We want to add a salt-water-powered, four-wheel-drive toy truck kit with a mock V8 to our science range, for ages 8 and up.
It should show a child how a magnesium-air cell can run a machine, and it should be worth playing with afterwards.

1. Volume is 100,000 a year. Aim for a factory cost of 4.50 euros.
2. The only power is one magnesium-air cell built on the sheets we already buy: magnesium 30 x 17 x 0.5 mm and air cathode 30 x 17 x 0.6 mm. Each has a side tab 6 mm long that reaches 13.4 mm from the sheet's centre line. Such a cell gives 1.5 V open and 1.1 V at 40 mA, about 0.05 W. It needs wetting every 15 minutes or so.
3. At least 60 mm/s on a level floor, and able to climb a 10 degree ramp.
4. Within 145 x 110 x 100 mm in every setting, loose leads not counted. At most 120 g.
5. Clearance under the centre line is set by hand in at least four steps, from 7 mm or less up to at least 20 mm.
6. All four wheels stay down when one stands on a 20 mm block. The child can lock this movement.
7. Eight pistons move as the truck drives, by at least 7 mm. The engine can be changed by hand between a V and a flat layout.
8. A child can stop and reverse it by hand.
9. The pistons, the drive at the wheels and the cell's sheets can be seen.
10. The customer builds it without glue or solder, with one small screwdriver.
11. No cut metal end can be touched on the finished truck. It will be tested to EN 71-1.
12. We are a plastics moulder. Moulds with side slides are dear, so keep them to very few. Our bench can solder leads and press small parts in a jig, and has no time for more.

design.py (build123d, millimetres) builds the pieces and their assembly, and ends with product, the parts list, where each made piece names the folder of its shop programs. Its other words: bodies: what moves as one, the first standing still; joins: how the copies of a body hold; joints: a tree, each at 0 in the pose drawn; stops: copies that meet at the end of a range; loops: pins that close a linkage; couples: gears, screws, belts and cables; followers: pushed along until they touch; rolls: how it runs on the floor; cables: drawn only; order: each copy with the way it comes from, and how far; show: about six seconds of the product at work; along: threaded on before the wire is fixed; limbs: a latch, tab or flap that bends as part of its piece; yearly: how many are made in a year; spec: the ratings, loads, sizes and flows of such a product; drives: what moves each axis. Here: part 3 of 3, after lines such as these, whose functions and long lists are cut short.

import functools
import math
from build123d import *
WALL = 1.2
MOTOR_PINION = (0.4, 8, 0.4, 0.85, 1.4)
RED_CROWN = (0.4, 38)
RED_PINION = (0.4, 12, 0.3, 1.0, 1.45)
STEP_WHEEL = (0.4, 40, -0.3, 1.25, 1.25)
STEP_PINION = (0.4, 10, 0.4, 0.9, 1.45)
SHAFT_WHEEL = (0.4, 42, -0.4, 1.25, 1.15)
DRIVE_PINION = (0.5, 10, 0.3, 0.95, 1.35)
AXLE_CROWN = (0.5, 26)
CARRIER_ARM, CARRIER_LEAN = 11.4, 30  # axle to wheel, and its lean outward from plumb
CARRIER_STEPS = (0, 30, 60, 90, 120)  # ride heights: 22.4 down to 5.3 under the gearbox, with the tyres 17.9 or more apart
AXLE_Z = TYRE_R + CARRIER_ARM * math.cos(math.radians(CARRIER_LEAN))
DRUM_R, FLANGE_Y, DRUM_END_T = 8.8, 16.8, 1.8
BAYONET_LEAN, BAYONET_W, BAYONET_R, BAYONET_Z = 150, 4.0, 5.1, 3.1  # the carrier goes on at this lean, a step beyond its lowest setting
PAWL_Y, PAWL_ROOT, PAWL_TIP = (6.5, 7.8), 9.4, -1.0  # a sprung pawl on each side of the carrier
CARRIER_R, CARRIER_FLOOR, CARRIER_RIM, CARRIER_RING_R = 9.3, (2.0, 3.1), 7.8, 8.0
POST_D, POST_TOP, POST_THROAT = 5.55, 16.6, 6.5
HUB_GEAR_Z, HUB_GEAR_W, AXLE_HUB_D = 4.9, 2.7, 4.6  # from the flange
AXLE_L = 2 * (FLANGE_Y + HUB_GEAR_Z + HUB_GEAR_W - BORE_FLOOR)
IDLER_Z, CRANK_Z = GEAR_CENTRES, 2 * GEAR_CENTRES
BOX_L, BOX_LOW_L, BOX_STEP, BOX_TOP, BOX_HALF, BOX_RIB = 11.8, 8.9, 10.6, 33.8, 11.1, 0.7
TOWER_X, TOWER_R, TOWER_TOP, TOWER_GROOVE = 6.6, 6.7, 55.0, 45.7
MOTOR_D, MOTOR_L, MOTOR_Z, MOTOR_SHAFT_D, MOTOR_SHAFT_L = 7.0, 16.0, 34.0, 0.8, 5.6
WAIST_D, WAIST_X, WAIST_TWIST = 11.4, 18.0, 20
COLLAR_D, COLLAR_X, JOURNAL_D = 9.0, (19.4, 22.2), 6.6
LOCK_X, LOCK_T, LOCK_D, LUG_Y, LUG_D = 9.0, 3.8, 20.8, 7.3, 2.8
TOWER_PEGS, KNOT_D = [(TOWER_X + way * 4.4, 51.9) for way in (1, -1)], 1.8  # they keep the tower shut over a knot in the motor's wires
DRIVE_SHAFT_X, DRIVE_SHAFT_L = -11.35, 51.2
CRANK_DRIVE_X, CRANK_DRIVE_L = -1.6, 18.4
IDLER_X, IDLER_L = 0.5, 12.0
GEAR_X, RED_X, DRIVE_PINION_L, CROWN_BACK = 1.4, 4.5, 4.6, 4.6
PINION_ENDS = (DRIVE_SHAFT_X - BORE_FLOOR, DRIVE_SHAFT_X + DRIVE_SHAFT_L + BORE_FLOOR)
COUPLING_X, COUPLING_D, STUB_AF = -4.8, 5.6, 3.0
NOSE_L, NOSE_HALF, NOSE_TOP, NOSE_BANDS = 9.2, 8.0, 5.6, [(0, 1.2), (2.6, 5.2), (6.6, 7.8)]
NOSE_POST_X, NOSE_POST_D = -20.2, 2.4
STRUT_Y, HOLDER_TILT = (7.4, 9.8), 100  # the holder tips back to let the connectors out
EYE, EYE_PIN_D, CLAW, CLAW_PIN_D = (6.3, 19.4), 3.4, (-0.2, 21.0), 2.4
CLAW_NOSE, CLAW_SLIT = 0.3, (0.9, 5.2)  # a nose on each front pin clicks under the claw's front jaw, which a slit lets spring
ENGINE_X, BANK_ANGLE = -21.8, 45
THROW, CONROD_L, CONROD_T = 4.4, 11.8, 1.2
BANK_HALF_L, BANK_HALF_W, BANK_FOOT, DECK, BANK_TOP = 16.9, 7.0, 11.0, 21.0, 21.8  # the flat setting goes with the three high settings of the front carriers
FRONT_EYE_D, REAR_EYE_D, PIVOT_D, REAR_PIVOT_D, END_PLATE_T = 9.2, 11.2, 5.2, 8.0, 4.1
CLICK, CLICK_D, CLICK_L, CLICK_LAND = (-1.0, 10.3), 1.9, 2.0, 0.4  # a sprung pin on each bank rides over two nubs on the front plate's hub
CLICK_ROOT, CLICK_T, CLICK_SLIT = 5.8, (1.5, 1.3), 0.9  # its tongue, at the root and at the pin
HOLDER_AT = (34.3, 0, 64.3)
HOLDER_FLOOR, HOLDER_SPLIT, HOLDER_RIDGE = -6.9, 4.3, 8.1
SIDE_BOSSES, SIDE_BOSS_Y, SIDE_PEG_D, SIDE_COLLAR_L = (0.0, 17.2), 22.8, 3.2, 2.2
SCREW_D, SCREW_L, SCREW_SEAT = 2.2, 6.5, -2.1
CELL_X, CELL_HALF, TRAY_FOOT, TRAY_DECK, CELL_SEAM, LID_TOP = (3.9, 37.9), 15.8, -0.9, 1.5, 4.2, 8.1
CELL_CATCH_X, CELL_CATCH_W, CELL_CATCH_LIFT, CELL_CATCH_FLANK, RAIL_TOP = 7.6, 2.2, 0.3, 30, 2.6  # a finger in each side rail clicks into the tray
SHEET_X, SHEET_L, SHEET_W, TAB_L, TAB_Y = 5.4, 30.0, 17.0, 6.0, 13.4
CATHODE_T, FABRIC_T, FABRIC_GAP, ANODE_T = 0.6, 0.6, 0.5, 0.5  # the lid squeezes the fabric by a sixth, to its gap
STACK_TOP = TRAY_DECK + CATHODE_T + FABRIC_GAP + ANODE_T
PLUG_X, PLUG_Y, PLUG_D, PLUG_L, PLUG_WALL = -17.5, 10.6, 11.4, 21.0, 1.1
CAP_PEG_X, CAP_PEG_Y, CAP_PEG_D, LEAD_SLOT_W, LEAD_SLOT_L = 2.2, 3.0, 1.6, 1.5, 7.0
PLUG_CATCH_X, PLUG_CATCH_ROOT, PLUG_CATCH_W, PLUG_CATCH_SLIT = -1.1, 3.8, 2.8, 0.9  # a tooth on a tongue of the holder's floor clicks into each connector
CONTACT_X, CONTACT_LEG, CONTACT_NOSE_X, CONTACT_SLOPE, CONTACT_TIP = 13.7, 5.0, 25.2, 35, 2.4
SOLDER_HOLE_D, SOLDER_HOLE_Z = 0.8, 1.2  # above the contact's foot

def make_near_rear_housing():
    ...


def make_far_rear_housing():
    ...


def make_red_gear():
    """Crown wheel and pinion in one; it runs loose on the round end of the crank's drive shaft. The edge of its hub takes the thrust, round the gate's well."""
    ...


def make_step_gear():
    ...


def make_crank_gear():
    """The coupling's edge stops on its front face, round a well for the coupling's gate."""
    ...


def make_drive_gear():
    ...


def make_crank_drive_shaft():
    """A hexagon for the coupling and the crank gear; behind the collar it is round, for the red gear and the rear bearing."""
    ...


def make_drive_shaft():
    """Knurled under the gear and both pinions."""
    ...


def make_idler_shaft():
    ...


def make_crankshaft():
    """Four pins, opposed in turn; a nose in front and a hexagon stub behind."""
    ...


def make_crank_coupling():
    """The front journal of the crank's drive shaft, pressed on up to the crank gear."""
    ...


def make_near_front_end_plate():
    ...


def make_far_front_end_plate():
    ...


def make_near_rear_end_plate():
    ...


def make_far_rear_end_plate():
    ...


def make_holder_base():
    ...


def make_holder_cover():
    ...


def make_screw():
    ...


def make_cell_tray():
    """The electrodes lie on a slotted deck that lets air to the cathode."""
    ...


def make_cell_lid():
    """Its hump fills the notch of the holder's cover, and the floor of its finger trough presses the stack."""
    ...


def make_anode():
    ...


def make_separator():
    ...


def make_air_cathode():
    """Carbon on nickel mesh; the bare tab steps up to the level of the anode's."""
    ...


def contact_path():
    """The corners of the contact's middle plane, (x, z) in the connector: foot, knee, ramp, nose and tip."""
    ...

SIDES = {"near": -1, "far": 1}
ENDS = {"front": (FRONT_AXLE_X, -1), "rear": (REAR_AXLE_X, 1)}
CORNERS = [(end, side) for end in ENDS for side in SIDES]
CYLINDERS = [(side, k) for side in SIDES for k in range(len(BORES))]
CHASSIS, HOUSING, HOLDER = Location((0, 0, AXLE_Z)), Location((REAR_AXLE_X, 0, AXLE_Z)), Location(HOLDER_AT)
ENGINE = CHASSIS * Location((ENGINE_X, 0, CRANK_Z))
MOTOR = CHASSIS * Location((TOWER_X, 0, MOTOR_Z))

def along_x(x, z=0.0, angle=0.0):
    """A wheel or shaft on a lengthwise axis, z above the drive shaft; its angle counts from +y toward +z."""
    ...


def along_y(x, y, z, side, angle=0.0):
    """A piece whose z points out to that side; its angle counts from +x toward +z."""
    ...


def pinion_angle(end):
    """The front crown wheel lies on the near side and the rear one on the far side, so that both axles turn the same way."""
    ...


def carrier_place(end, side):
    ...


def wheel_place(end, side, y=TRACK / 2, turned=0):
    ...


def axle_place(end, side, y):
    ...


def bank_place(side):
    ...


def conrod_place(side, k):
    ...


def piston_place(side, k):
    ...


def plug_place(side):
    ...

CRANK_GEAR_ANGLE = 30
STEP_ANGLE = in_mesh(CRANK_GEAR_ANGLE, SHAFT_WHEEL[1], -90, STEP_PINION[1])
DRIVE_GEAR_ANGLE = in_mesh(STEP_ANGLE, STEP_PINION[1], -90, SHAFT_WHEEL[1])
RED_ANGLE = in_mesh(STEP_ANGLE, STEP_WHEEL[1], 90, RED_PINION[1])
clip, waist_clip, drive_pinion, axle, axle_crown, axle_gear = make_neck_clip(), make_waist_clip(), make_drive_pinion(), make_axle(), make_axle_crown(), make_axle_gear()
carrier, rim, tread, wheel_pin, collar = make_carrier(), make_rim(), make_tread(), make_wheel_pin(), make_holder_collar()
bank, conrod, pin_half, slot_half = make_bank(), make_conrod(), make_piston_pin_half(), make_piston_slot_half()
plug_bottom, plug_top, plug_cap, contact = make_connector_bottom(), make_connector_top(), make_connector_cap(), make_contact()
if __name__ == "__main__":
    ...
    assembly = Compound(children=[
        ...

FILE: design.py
        along_x(RED_X, CRANK_Z, RED_ANGLE) * make_red_gear(),  # Red gear-1
        along_x(GEAR_X, IDLER_Z, STEP_ANGLE) * make_step_gear(),  # Step gear-1
        along_x(IDLER_X, IDLER_Z) * make_idler_shaft(),  # Idler shaft-1
        along_x(GEAR_X, CRANK_Z, CRANK_GEAR_ANGLE) * make_crank_gear(),  # Crank gear-1
        along_x(CRANK_DRIVE_X, CRANK_Z, CRANK_GEAR_ANGLE) * make_crank_drive_shaft(),  # Crank drive shaft-1
        along_x(GEAR_X, 0, DRIVE_GEAR_ANGLE) * make_drive_gear(),  # Drive gear-1
        along_x(DRIVE_SHAFT_X) * make_drive_shaft(),  # Drive shaft-1
        along_x(PINION_ENDS[0], 0, pinion_angle("front")) * drive_pinion,  # Drive pinion-1
        along_x(PINION_ENDS[1], 0, pinion_angle("rear")) * Rotation(180, 0, 0) * drive_pinion,  # Drive pinion-2
        *[axle_place(end, "near", -AXLE_L / 2) * axle for end in ENDS],  # Axle
        *[axle_place(end, side, 0) * axle_crown for end, side in zip(ENDS, SIDES)],  # Axle crown
        *[axle_place(*corner, FLANGE_Y + HUB_GEAR_Z) * axle_gear for corner in CORNERS],  # Axle gear
        *[carrier_place(*corner) * carrier for corner in CORNERS],  # Carrier
        *[wheel_place(*corner) * rim for corner in CORNERS],  # Rim
        *[wheel_place(*corner) * tread for corner in CORNERS],  # Tread
        *[wheel_place(*corner, FLANGE_Y + POST_TOP, 55) * wheel_pin for corner in CORNERS],  # Wheel pin
        ENGINE * make_crankshaft(),  # Crankshaft-1
        along_x(COUPLING_X, CRANK_Z, CRANK_GEAR_ANGLE) * make_crank_coupling(),  # Crank coupling-1
        *[bank_place(side) * bank for side in SIDES],  # Bank
        bank_place("near") * Location((-BANK_HALF_L, 0, 0)) * make_near_front_end_plate(),  # Near front end plate-1
        bank_place("near") * Location((BANK_HALF_L, 0, 0)) * make_near_rear_end_plate(),  # Near rear end plate-1
        bank_place("far") * Location((BANK_HALF_L, 0, 0)) * make_far_front_end_plate(),  # Far front end plate-1
        bank_place("far") * Location((-BANK_HALF_L, 0, 0)) * make_far_rear_end_plate(),  # Far rear end plate-1
        *[conrod_place(*cylinder) * conrod for cylinder in CYLINDERS],  # Conrod
        *[piston_place(*cylinder) * pin_half for cylinder in CYLINDERS],  # Piston pin half
        *[piston_place(*cylinder) * slot_half for cylinder in CYLINDERS],  # Piston slot half
        HOUSING * make_far_rear_housing(),  # Far rear housing-1
        HOUSING * make_near_rear_housing(),  # Near rear housing-1
        *[HOUSING * Rotation(flip, 0, 0) * Location((NOSE_POST_X, 0, NOSE_TOP)) * waist_clip for flip in (0, 180)],  # Waist clip
        HOLDER * make_holder_base(),  # Holder base-1
        HOLDER * make_holder_cover(),  # Holder cover-1
        *[HOLDER * along_y(x, SIDES[side] * SIDE_BOSS_Y, HOLDER_SPLIT, side) * collar for side in SIDES for x in SIDE_BOSSES],  # Holder collar
        HOLDER * Location((0, 0, SCREW_SEAT), (180, 0, 0)) * make_screw(),  # Screw-1
        HOLDER * make_cell_tray(),  # Cell tray-1
        HOLDER * Location((SHEET_X, 0, TRAY_DECK)) * make_air_cathode(),  # Air cathode-1
        HOLDER * Location((SHEET_X, 0, TRAY_DECK + CATHODE_T + (FABRIC_GAP - FABRIC_T) / 2)) * make_separator(),  # Separator-1
        HOLDER * Location((SHEET_X, 0, STACK_TOP - ANODE_T)) * make_anode(),  # Anode-1
        HOLDER * make_cell_lid(),  # Cell lid-1
        *[plug_place(side) * plug_bottom for side in SIDES],  # Connector bottom
        *[plug_place(side) * plug_top for side in SIDES],  # Connector top
        *[plug_place(side) * plug_cap for side in SIDES],  # Connector cap
        *[plug_place(side) * contact for side in SIDES],  # Contact
    ])

WHITE, BLUE, STEEL = "#f2f2f0 plastic", "translucent #1673c8 plastic", "nickel"
MOULDINGS = {
    ("ABS", WHITE): ["Far chassis", "Near chassis", "Fork", "Waist lock", "Front plate", "Axle gear", "Rim", "Wheel pin", "Crankshaft", "Crank coupling", "Near front end plate", "Near rear end plate",
                     "Far front end plate", "Far rear end plate", "Conrod", "Piston pin half", "Piston slot half", "Far rear housing", "Near rear housing", "Waist clip", "Holder base", "Holder cover",
                     "Holder collar", "Connector bottom", "Connector top"],
    ("ABS", BLUE): ["Neck clip"],  # a clear grade: PC would craze under the lasting strain of its eyes
    ("PC", BLUE): ["Carrier", "Bank", "Cell tray", "Cell lid", "Connector cap"],
    ("TPE", "#3a3632 plastic"): ["Tread"],
    ("acetal (POM)", "yellow plastic"): ["Motor pinion", "Step gear"],
    ("acetal (POM)", "red plastic"): ["Red gear"],
    ("acetal (POM)", WHITE): ["Crank gear", "Drive gear", "Drive pinion"],
    ("acetal (POM)", "orange plastic"): ["Axle crown"],
}
OTHERS = {
    ("mild steel S235", STEEL): ["Idler shaft", "Axle"],
    ("cold-heading steel C10C", STEEL): ["Drive shaft", "Crank drive shaft"],
    ("phosphor bronze", STEEL): ["Contact"],
    ("fabric", "white fabric"): ["Separator"],
}
MOTOR_NAME = "coreless DC motor 7 x 16, 1.5 V 0.06 W, with leads"
pieces = {name: {"folder": name.lower().replace(" ", "_"), "material": material, "finish": finish} for (material, finish), names in (MOULDINGS | OTHERS).items() for name in names}
pieces["Contact"]["flexible"] = True
pieces |= {
    "Motor": {"bought": MOTOR_NAME, "material": "steel", "finish": STEEL, "grams": 2.5},
    "Motor shaft": {"bought": MOTOR_NAME, "material": "steel", "finish": STEEL, "grams": 0.07},
    "Air cathode": {"bought": "air cathode 30 x 17 x 0.6, carbon on nickel mesh, 1.5 V against magnesium", "material": "carbon", "finish": "black", "grams": 0.5},
    "Anode": {"bought": "magnesium AZ31 fuel sheet 30 x 17 x 0.5 with tab, as sold for refills", "material": "magnesium", "finish": "aluminium", "grams": 0.5},
    "Screw": {"bought": f"TAPPING {SCREW_D}x{SCREW_L}"},
}

X, Y, Z = [1, 0, 0], [0, 1, 0], [0, 0, 1]
STEP_RATIO, RED_RATIO = SHAFT_WHEEL[1] / STEP_PINION[1], STEP_WHEEL[1] / RED_PINION[1]
MOTOR_RATIO, AXLE_RATIO = RED_CROWN[1] / MOTOR_PINION[1], DRIVE_PINION[1] / AXLE_CROWN[1]
REDUCTION, EFFICIENCY = STEP_RATIO * RED_RATIO * MOTOR_RATIO, 0.65
MOTOR_RPM, MOTOR_RATED, MOTOR_STALL = 6500, 0.00008, 0.00025  # N m, on the cell's 1.1 V


def spot(place, *point):
    return list((place * Location(point or (0, 0, 0))).position)


def heading(place, *way):
    return list(Vector(spot(place, *way)) - place.position)


def copies(name, *numbers):
    return [f"{name}-{n}" for n in numbers]


def hinge(name, on, at, axis, **more):
    return {"name": name, "type": "hinge", "on": on, "moves": name, "at": at, "axis": axis, **more}


def slide(name, on, at, axis, travel, **more):
    return {**hinge(name, on, at, axis, **more), "type": "slide", "range": travel}


def detent(name, of, against, place, box, root, axis, lift):
    """A tongue or post that springs aside by up to lift degrees as the other piece passes; box, root and axis are in its piece's coordinates."""
    limbs.append({"name": name, "of": of, "box": box, "at": spot(place, *root), "axis": heading(place, *axis), "range": [0, lift]})
    followers.append({"joint": name, "between": [name, against], "toward": -1})


def put(names, way=None, travel=30, **more):
    return {"put": names if isinstance(names, list) else [names], **({"from": way, "travel": travel} if way else {}), **more}


def group(name, *steps):
    return {"group": name, "steps": list(steps)}


def engine_at(angle):
    """Both banks, swung down from the V by this angle."""
    return {f"{side} bank": angle for side in SIDES}


def carriers_at(lean):
    """All four carriers, leaning outward from plumb by this angle."""
    return {f"{end} {side} carrier": lean - CARRIER_LEAN for end, side in CORNERS}


def back(way):
    return [-v for v in way]


bodies = {
    "chassis": ["Far chassis-1", "Near chassis-1", "Neck clip-1", "Neck clip-2", "Fork-1", "Front plate-1", "Motor-1", "Idler shaft-1"],
    "waist lock": ["Waist lock-1"],
    "motor": ["Motor shaft-1", "Motor pinion-1"],
    "red gear": ["Red gear-1"],
    "step gear": ["Step gear-1"],
    "crank": ["Crank drive shaft-1", "Crank gear-1", "Crank coupling-1", "Crankshaft-1"],
    "drive shaft": ["Drive shaft-1", "Drive gear-1", "Drive pinion-1", "Drive pinion-2"],
    "waist": ["Far rear housing-1", "Near rear housing-1", "Waist clip-1", "Waist clip-2"],
    "holder": ["Holder base-1", "Holder cover-1", "Screw-1", *copies("Holder collar", 1, 2, 3, 4)],
    "cell": ["Cell tray-1", "Air cathode-1", "Separator-1", "Anode-1", "Cell lid-1"],
}

joints = [
    hinge("drive shaft", "chassis", spot(CHASSIS), X, after=engine_at(0)),  # it turns with the banks in either setting
    hinge("step gear", "chassis", spot(CHASSIS, GEAR_X, 0, IDLER_Z), X),
    hinge("crank", "chassis", spot(ENGINE), X),
    hinge("red gear", "chassis", spot(CHASSIS, RED_X, 0, CRANK_Z), X),
    hinge("motor", "chassis", spot(MOTOR), Z),
    hinge("waist", "chassis", spot(CHASSIS, COLLAR_X[0], 0, 0), X, range=[-WAIST_TWIST, WAIST_TWIST], holds_by="load", lifted=True),  # it swings freely, and the ground sets it by lifting a wheel
    slide("waist lock", "chassis", spot(CHASSIS, LOCK_X, 0, 0), X, [BOX_LOW_L - LOCK_X, WAIST_X - LOCK_X - LOCK_T], holds_by=["Waist lock-1", "Far chassis-1"]),  # the ring springs open over the ridge
    hinge("holder", "waist", spot(HOUSING, EYE[0], 0, EYE[1]), Y, range=[0, HOLDER_TILT], holds_by=["far holder claw", "Holder base-1"]),  # both claws catch it
    slide("cell", "holder", spot(HOLDER, CELL_X[0], 0, 0), X, [0, SHEET_L], comes_out=True, holds_by=["far cell catch", "Cell tray-1"]),  # both fingers catch it
]
couples = [
    {"follows": "step gear", "drive": "drive shaft", "ratio": -STEP_RATIO, "between": ["Step gear-1", "Drive gear-1"]},
    {"follows": "crank", "drive": "step gear", "ratio": -1 / STEP_RATIO, "between": ["Crank gear-1", "Step gear-1"]},
    {"follows": "red gear", "drive": "step gear", "ratio": -RED_RATIO, "between": ["Red gear-1", "Step gear-1"]},
    {"follows": "motor", "drive": "red gear", "ratio": -MOTOR_RATIO, "between": ["Motor pinion-1", "Red gear-1"]},
]
stops = [{"joint": "waist", "at": way * WAIST_TWIST, "between": ["Far chassis-1", "Far rear housing-1"]} for way in (1, -1)]
joins = [[a, b, "press"] for a, b in [
    ("Near chassis-1", "Far chassis-1"), *((piece, f"{side.title()} chassis-1") for piece in ("Neck clip-1", "Neck clip-2", "Fork-1", "Front plate-1", "Motor-1") for side in SIDES),
    ("Motor pinion-1", "Motor shaft-1"), ("Crank gear-1", "Crank drive shaft-1"), ("Crank coupling-1", "Crank drive shaft-1"),
    ("Drive gear-1", "Drive shaft-1"), ("Drive pinion-1", "Drive shaft-1"), ("Drive pinion-2", "Drive shaft-1"),
    ("Near rear housing-1", "Far rear housing-1"), *((piece, f"{side.title()} rear housing-1") for piece in copies("Waist clip", 1, 2) for side in SIDES),
    *((piece, f"Holder {half}-1") for piece in copies("Holder collar", 1, 2, 3, 4) for half in ("base", "cover"))]]
joins += [["Cell lid-1", "Cell tray-1", "snap"], *(["Front plate-1", f"{side.title()} chassis-1", "snap"] for side in SIDES)]
loops, limbs, followers = [], [], []
HOST = {"front": "chassis", "rear": "waist"}

for n, end in enumerate(ENDS, 1):
    bodies[f"{end} axle"] = [f"Axle-{n}", f"Axle crown-{n}", *copies("Axle gear", 2 * n - 1, 2 * n)]
    joints.append(hinge(f"{end} axle", HOST[end], [ENDS[end][0], 0, AXLE_Z], Y))
    # The rear crown wheel also rolls round its pinion as the waist twists
    couples.append({"follows": f"{end} axle", "drive": "drive shaft", "ratio": AXLE_RATIO, "between": [f"Axle crown-{n}", f"Drive pinion-{n}"]})
    joins += [[gear, f"Axle-{n}", "press"] for gear in bodies[f"{end} axle"][1:]]

for n, (end, side) in enumerate(CORNERS, 1):
    name, drum = f"{end} {side}", f"{side.title()} {'chassis' if end == 'front' else 'rear housing'}-1"
    bodies[f"{name} carrier"], bodies[f"{name} wheel"] = [f"Carrier-{n}", f"Wheel pin-{n}"], [f"Rim-{n}", f"Tread-{n}"]
    turns = [lean - CARRIER_LEAN for lean in (CARRIER_STEPS[0], BAYONET_LEAN)]
    joints += [hinge(f"{name} carrier", HOST[end], spot(carrier_place(end, side)), [0, -ENDS[end][1], 0], range=turns, holds_by=[f"Carrier-{n}", drum], lifted=True),
               hinge(f"{name} wheel", f"{name} carrier", spot(wheel_place(end, side)), Y)]
    stops += [{"joint": f"{name} carrier", "at": at, "between": [f"Carrier-{n}", drum]} for at in turns]
    for k, way in enumerate((1, -1), 1):
        y = way * sum(PAWL_Y) / 2
        detent(f"{name} pawl {k}", f"Carrier-{n}", drum, carrier_place(end, side), [[PAWL_TIP - 0.2, y - 0.8, -1], [PAWL_ROOT - 0.1, y + 0.8, CARRIER_FLOOR[1]]], (PAWL_ROOT - 0.1, y, CARRIER_FLOOR[0] / 2), Y, 3.5)
    # The hub's gear also rolls round the axle's as the carrier is turned
    couples.append({"follows": f"{name} wheel", "drive": f"{end} axle", "ratio": -1, "between": [f"Rim-{n}", f"Axle gear-{n}"]})
    joins += [[f"Wheel pin-{n}", f"Carrier-{n}", "snap"], [f"Tread-{n}", f"Rim-{n}", "snap"]]  # the tread is stretched over the rim's lugs

for n, side in enumerate(SIDES, 1):
    plates = [f"{side.title()} {end} end plate-1" for end in ENDS]
    bodies[f"{side} bank"] = [f"Bank-{n}", *plates]
    bodies[f"{side} connector"] = [f"{part}-{n}" for part in ("Connector bottom", "Connector top", "Connector cap", "Contact")]
    joints += [hinge(f"{side} bank", "chassis", spot(ENGINE), [-SIDES[side], 0, 0], range=[0, 90 - BANK_ANGLE], holds_by=[f"{side} bank catch", "Front plate-1"]),
               slide(f"{side} connector", "holder", spot(plug_place(side)), back(X), [0, PLUG_L], comes_out=True, after={"holder": HOLDER_TILT}, holds_by=[f"{side} connector catch", f"Connector bottom-{n}"])]
    joins += [[plate, f"Bank-{n}", "press"] for plate in plates] + [[f"Connector cap-{n}", f"Connector {half}-{n}", "press"] for half in ("top", "bottom")]
    way, post_y, floor_z = SIDES[side], SIDES[side] * sum(STRUT_Y) / 2, HOLDER_FLOOR + WALL / 2
    root, tip = way * (PLUG_CATCH_ROOT + 0.1), way * (PLUG_Y + 1.4)
    finger_y, finger_foot, jaw_foot = way * (CELL_HALF + 0.6), HOLDER_FLOOR + 2.6, CLAW[1] - CLAW_SLIT[1] + 0.6
    detent(f"{side} bank catch", plates[0], "Front plate-1", bank_place(side) * Location((way * BANK_HALF_L, 0, 0)),
           [[-7, CLICK[0] - 1.3, CLICK[1] - 1.3], [7, CLICK_ROOT - 0.1, CLICK[1] + 1.3]], (way * END_PLATE_T / 2, CLICK_ROOT - 0.1, CLICK[1]), back(X), 5)
    detent(f"{side} connector catch", "Holder base-1", f"Connector bottom-{n}", HOLDER,
           [[PLUG_CATCH_X - 1.3, min(root, tip), floor_z - 1], [PLUG_CATCH_X - 0.95 + PLUG_CATCH_W, max(root, tip), floor_z + 1.2]], (PLUG_CATCH_X, root, floor_z), (-way, 0, 0), 4.2)
    detent(f"{side} cell catch", "Holder base-1", "Cell tray-1", HOLDER,
           [[CELL_CATCH_X - 1.6, finger_y - 1.2, finger_foot], [CELL_CATCH_X + 1.6, finger_y + 1.2, RAIL_TOP + 0.1]], (CELL_CATCH_X, finger_y, finger_foot), (-way, 0, 0), 4)
    detent(f"{side} holder claw", f"{side.title()} rear housing-1", "Holder base-1", HOUSING,
           [[CLAW[0] - 5, post_y - 1.5, jaw_foot], [CLAW[0] - 0.85, post_y + 1.5, CLAW[1] + 4]], (CLAW[0] - 2.5, post_y, jaw_foot), back(Y), 3.6)
    stops += [{"joint": f"{side} bank", "at": at, "between": [plates[0], f"{side.title()} chassis-1"]} for at in (0, 90 - BANK_ANGLE)]

for n, (side, k) in enumerate(CYLINDERS, 1):
    bodies[f"rod {n}"], bodies[f"piston {n}"] = [f"Conrod-{n}"], [f"Piston pin half-{n}", f"Piston slot half-{n}"]
    joints += [hinge(f"rod {n}", "crank", spot(conrod_place(side, k)), X),
               slide(f"piston {n}", f"{side} bank", spot(piston_place(side, k)), heading(bank_place(side), 0, 0, 1), [-2 * THROW, 2 * THROW])]
    loops.append({"between": [f"rod {n}", f"piston {n}"], "at": spot(conrod_place(side, k), 0, 0, CONROD_L), "axis": X})
    joins += [[*bodies[f"piston {n}"], "press"], [f"Conrod-{n}", "Crankshaft-1", "snap"]]  # once clipped on, the rod runs free on its pin

engine_steps = []
for n, (side, k) in enumerate(CYLINDERS, 1):
    outward = heading(bank_place(side), 1, 0, 0)
    engine_steps.append(group(f"piston {n}", put(f"Piston pin half-{n}"), put(f"Conrod-{n}", outward, 8), put(f"Piston slot half-{n}", outward, 8)))
for n, side in enumerate(SIDES, 1):  # a bank lies on its deck and holds its four pistons, while the crank is pressed into their rods' forks
    pistons = [put(f"@piston {m}", heading(bank_place(side), 0, 0, -1)) for m, cylinder in enumerate(CYLINDERS, 1) if cylinder[0] == side]
    engine_steps.append(group(f"{side} bank", put(f"Bank-{n}"), *pistons))
engine_steps += [put("Crankshaft-1"), *(put(f"@{side} bank", heading(bank_place(side), 0, 0, 1)) for side in SIDES)]
engine_steps += [put(f"{side.title()} {end} end plate-1", [ENDS[end][1], 0, 0], 12) for side in SIDES for end in ENDS]

order = [
    group("drive shaft", put("Drive shaft-1"), put("Drive gear-1", back(X)), put("Drive pinion-1", back(X)), put("Drive pinion-2", X)),
    group("crank drive", put("Crank drive shaft-1"), put("Crank gear-1", back(X)), put("Crank coupling-1", back(X)), put("Red gear-1", X)),
    group("idler", put("Idler shaft-1"), put("Step gear-1", X)),
    group("motor", put(["Motor-1", "Motor shaft-1"]), put("Motor pinion-1", back(Z))),
    *(group(f"{end} axle", put(f"Axle-{n}"), put(f"Axle crown-{n}", [0, 2 * n - 3, 0])) for n, end in enumerate(ENDS, 1)),
    # The far half lies flat as a nest; each shaft is laid in by itself, and its free wheel rolls into mesh as it goes down
    group("chassis", put("Far chassis-1"), *(put(name, back(Y), 50) for name in ("@drive shaft", "@crank drive", "@idler", "@motor", "@front axle", "Near chassis-1")),
          put("Neck clip-1", path=[[0, 0, 3], [0, -20, 0]]), put("Neck clip-2", back(Z), 8), put("Waist lock-1", X, 40), put("Fork-1", X)),
    *engine_steps, put("@chassis", X, 60), put("Front plate-1", back(X)),
    *(group(f"{side} connector", put(f"Connector bottom-{n}"), *(put(f"{part}-{n}", Z, 12) for part in ("Contact", "Connector cap", "Connector top"))) for n, side in enumerate(SIDES, 1)),
    group("holder", put("Holder base-1"), put("@near connector", Z), put("@far connector", Z), put("Holder cover-1", Z), put("Screw-1", back(Z), 12),
          put(copies("Holder collar", 1, 2), back(Y), 8), put(copies("Holder collar", 3, 4), Y, 8)),
    group("far rear", put("Far rear housing-1"), put("@rear axle", back(Y), 50)), put("@far rear", Y, 50), put("@holder", back(Y), 60), put("Near rear housing-1", back(Y), 50),
    put("Waist clip-1", Z, 8), put("Waist clip-2", back(Z), 8),
]
for n, (end, side) in enumerate(CORNERS, 1):  # before the wheels hide it, a finger backs the axle's other end as each gear is pushed on
    outward = [0, SIDES[side], 0]
    twist = {"at": spot(carrier_place(end, side)), "axis": [0, -ENDS[end][1], 0], "angle": BAYONET_LEAN - CARRIER_LEAN}
    order += [put(f"Carrier-{n}", outward, turn=twist), put(f"Axle gear-{n}", outward)]
for n, (end, side) in enumerate(CORNERS, 1):
    outward = [0, SIDES[side], 0]
    order += [group(f"wheel {n}", put(f"Rim-{n}"), put(f"Tread-{n}", outward)), put(f"@wheel {n}", outward), put(f"Wheel pin-{n}", outward)]
order += [group("cell", put("Cell tray-1"), *(put(name, Z, 12) for name in bodies["cell"][1:])), put("@cell", X, 40)]


def lead(d, finish, *points):
    """A length of wire through (body, point, direction) stations."""
    return {"d": d, "finish": finish, "through": [[body, list(point), list(way)] for body, point, way in points]}


def solder_point(side):
    return spot(plug_place(side), CONTACT_X, 0, contact_path()[0][1] + SOLDER_HOLE_Z)


# The one rail is the magnesium-air cell: 1.5 V open, 1.1 V at 40 mA, 0.15 A into the stalled motor. There is no switch: drawing the cell out stops the truck.
# Cathode (plus), far contact, red lead, splice, motor; motor, splice, black lead, near contact, anode (minus). Swapping the connectors reverses the truck.
MOTOR_END, TOWER_END, SLOT_X, PLUG_Z = AXLE_Z + MOTOR_Z + MOTOR_L, AXLE_Z + TOWER_TOP, HOLDER_AT[0] + PLUG_X + LEAD_SLOT_L - 1.5, HOLDER_AT[2]
RED_SPLICE, BLACK_SPLICE = [("chassis", (7, 1, 91), (-2, 0, 3)), ("chassis", (1.5, 1, 98), (-2, 0, 3))], [("chassis", (11.5, -1, 93.5), (1, 0, 3)), ("chassis", (12.7, -1, 98.5), (1, 0, 4))]
cables = [
    lead(0.6, "red plastic", ("chassis", (TOWER_X - 0.4, 0.4, MOTOR_END), Z), ("chassis", (TOWER_X - 0.4, 0, TOWER_END), Z), RED_SPLICE[0]),
    lead(0.6, "black plastic", ("chassis", (TOWER_X + 0.4, -0.4, MOTOR_END), Z), ("chassis", (TOWER_X + 0.4, 0, TOWER_END), Z), BLACK_SPLICE[0]),
    lead(KNOT_D, "red plastic", *(("chassis", (TOWER_X, 0, TOWER_END - WALL - below), Z) for below in (KNOT_D + 0.3, 0.3))),  # the knot that takes a pull on the leads
    lead(2.0, "black rubber", *RED_SPLICE),
    lead(2.0, "black rubber", *BLACK_SPLICE),
    lead(1.2, "red plastic", RED_SPLICE[1], ("chassis", (-7, 5, 115), (-1, 1, 4)), ("chassis", (-6, 12, 115), (2, 1, -3)), ("chassis", (9, 12, 89), (3, 0, -5)),
         ("far connector", (SLOT_X, PLUG_Y, PLUG_Z + PLUG_D / 2), (1, 0, -2)), ("far connector", solder_point("far"), X)),
    lead(1.2, "black plastic", BLACK_SPLICE[1], ("chassis", (8, -3, 103.5), (-4, -1, 0)), ("chassis", (-9, -9, 88), (-1, -1, -6)), ("chassis", (2, -12, 78.5), (6, 0, -1)),
         ("near connector", (SLOT_X, -PLUG_Y, PLUG_Z + PLUG_D / 2), (1, 0, -1)), ("near connector", solder_point("near"), X)),
]

V8, FLAT_8 = engine_at(0), engine_at(90 - BANK_ANGLE)
show = [
    {"move": carriers_at(CARRIER_STEPS[-1]), "seconds": 0.6},
    {"move": carriers_at(CARRIER_LEAN), "seconds": 0.6},
    {"move": {"drive shaft": 180, "waist": 0.75 * WAIST_TWIST, **V8}, "seconds": 0.5, "steady": True},
    {"move": {"drive shaft": 360, "waist": -0.75 * WAIST_TWIST, **V8}, "seconds": 0.5, "steady": True},
    {"move": {"drive shaft": 540, "waist": 0, **V8}, "seconds": 0.5, "steady": True},
    {"move": {"drive shaft": 1080, **V8}, "seconds": 1.5, "steady": True},
    {"move": {"drive shaft": 1260, **FLAT_8}, "seconds": 0.5, "steady": True},
    {"move": {"drive shaft": 1800, **FLAT_8}, "seconds": 1.5, "steady": True},
    {"move": {"cell": SHEET_L / 2, **V8}, "seconds": 0.7},
]

product = {
    "name": "Salt water fuel cell engine car",
    "yearly": 100000,
    "pieces": pieces,
    "bodies": bodies,
    "joins": joins,
    "joints": joints,
    "stops": stops,
    "loops": loops,
    "couples": couples,
    "limbs": limbs,
    "followers": followers,
    # The speed is that without load; on the level the truck runs about a tenth slower
    "drives": [{"joint": "drive shaft", "by": ["Motor-1", "Motor shaft-1"], "rated": MOTOR_RATED * REDUCTION * EFFICIENCY, "peak": MOTOR_STALL * REDUCTION * EFFICIENCY, "speed": MOTOR_RPM * 6 / REDUCTION, "brake": False}],
    "rolls": {"along": back(X), "wheels": [[f"{end} {side} wheel", f"Tread-{n}"] for n, (end, side) in enumerate(CORNERS, 1)], "driven_by": "front near wheel"},  # all four are driven
    "cables": cables,
    "order": order,
    "show": show,
    "spec": {"size": [120, 100, None], "grams": 90, "volts": 1.5, "watts": 0.05},
}
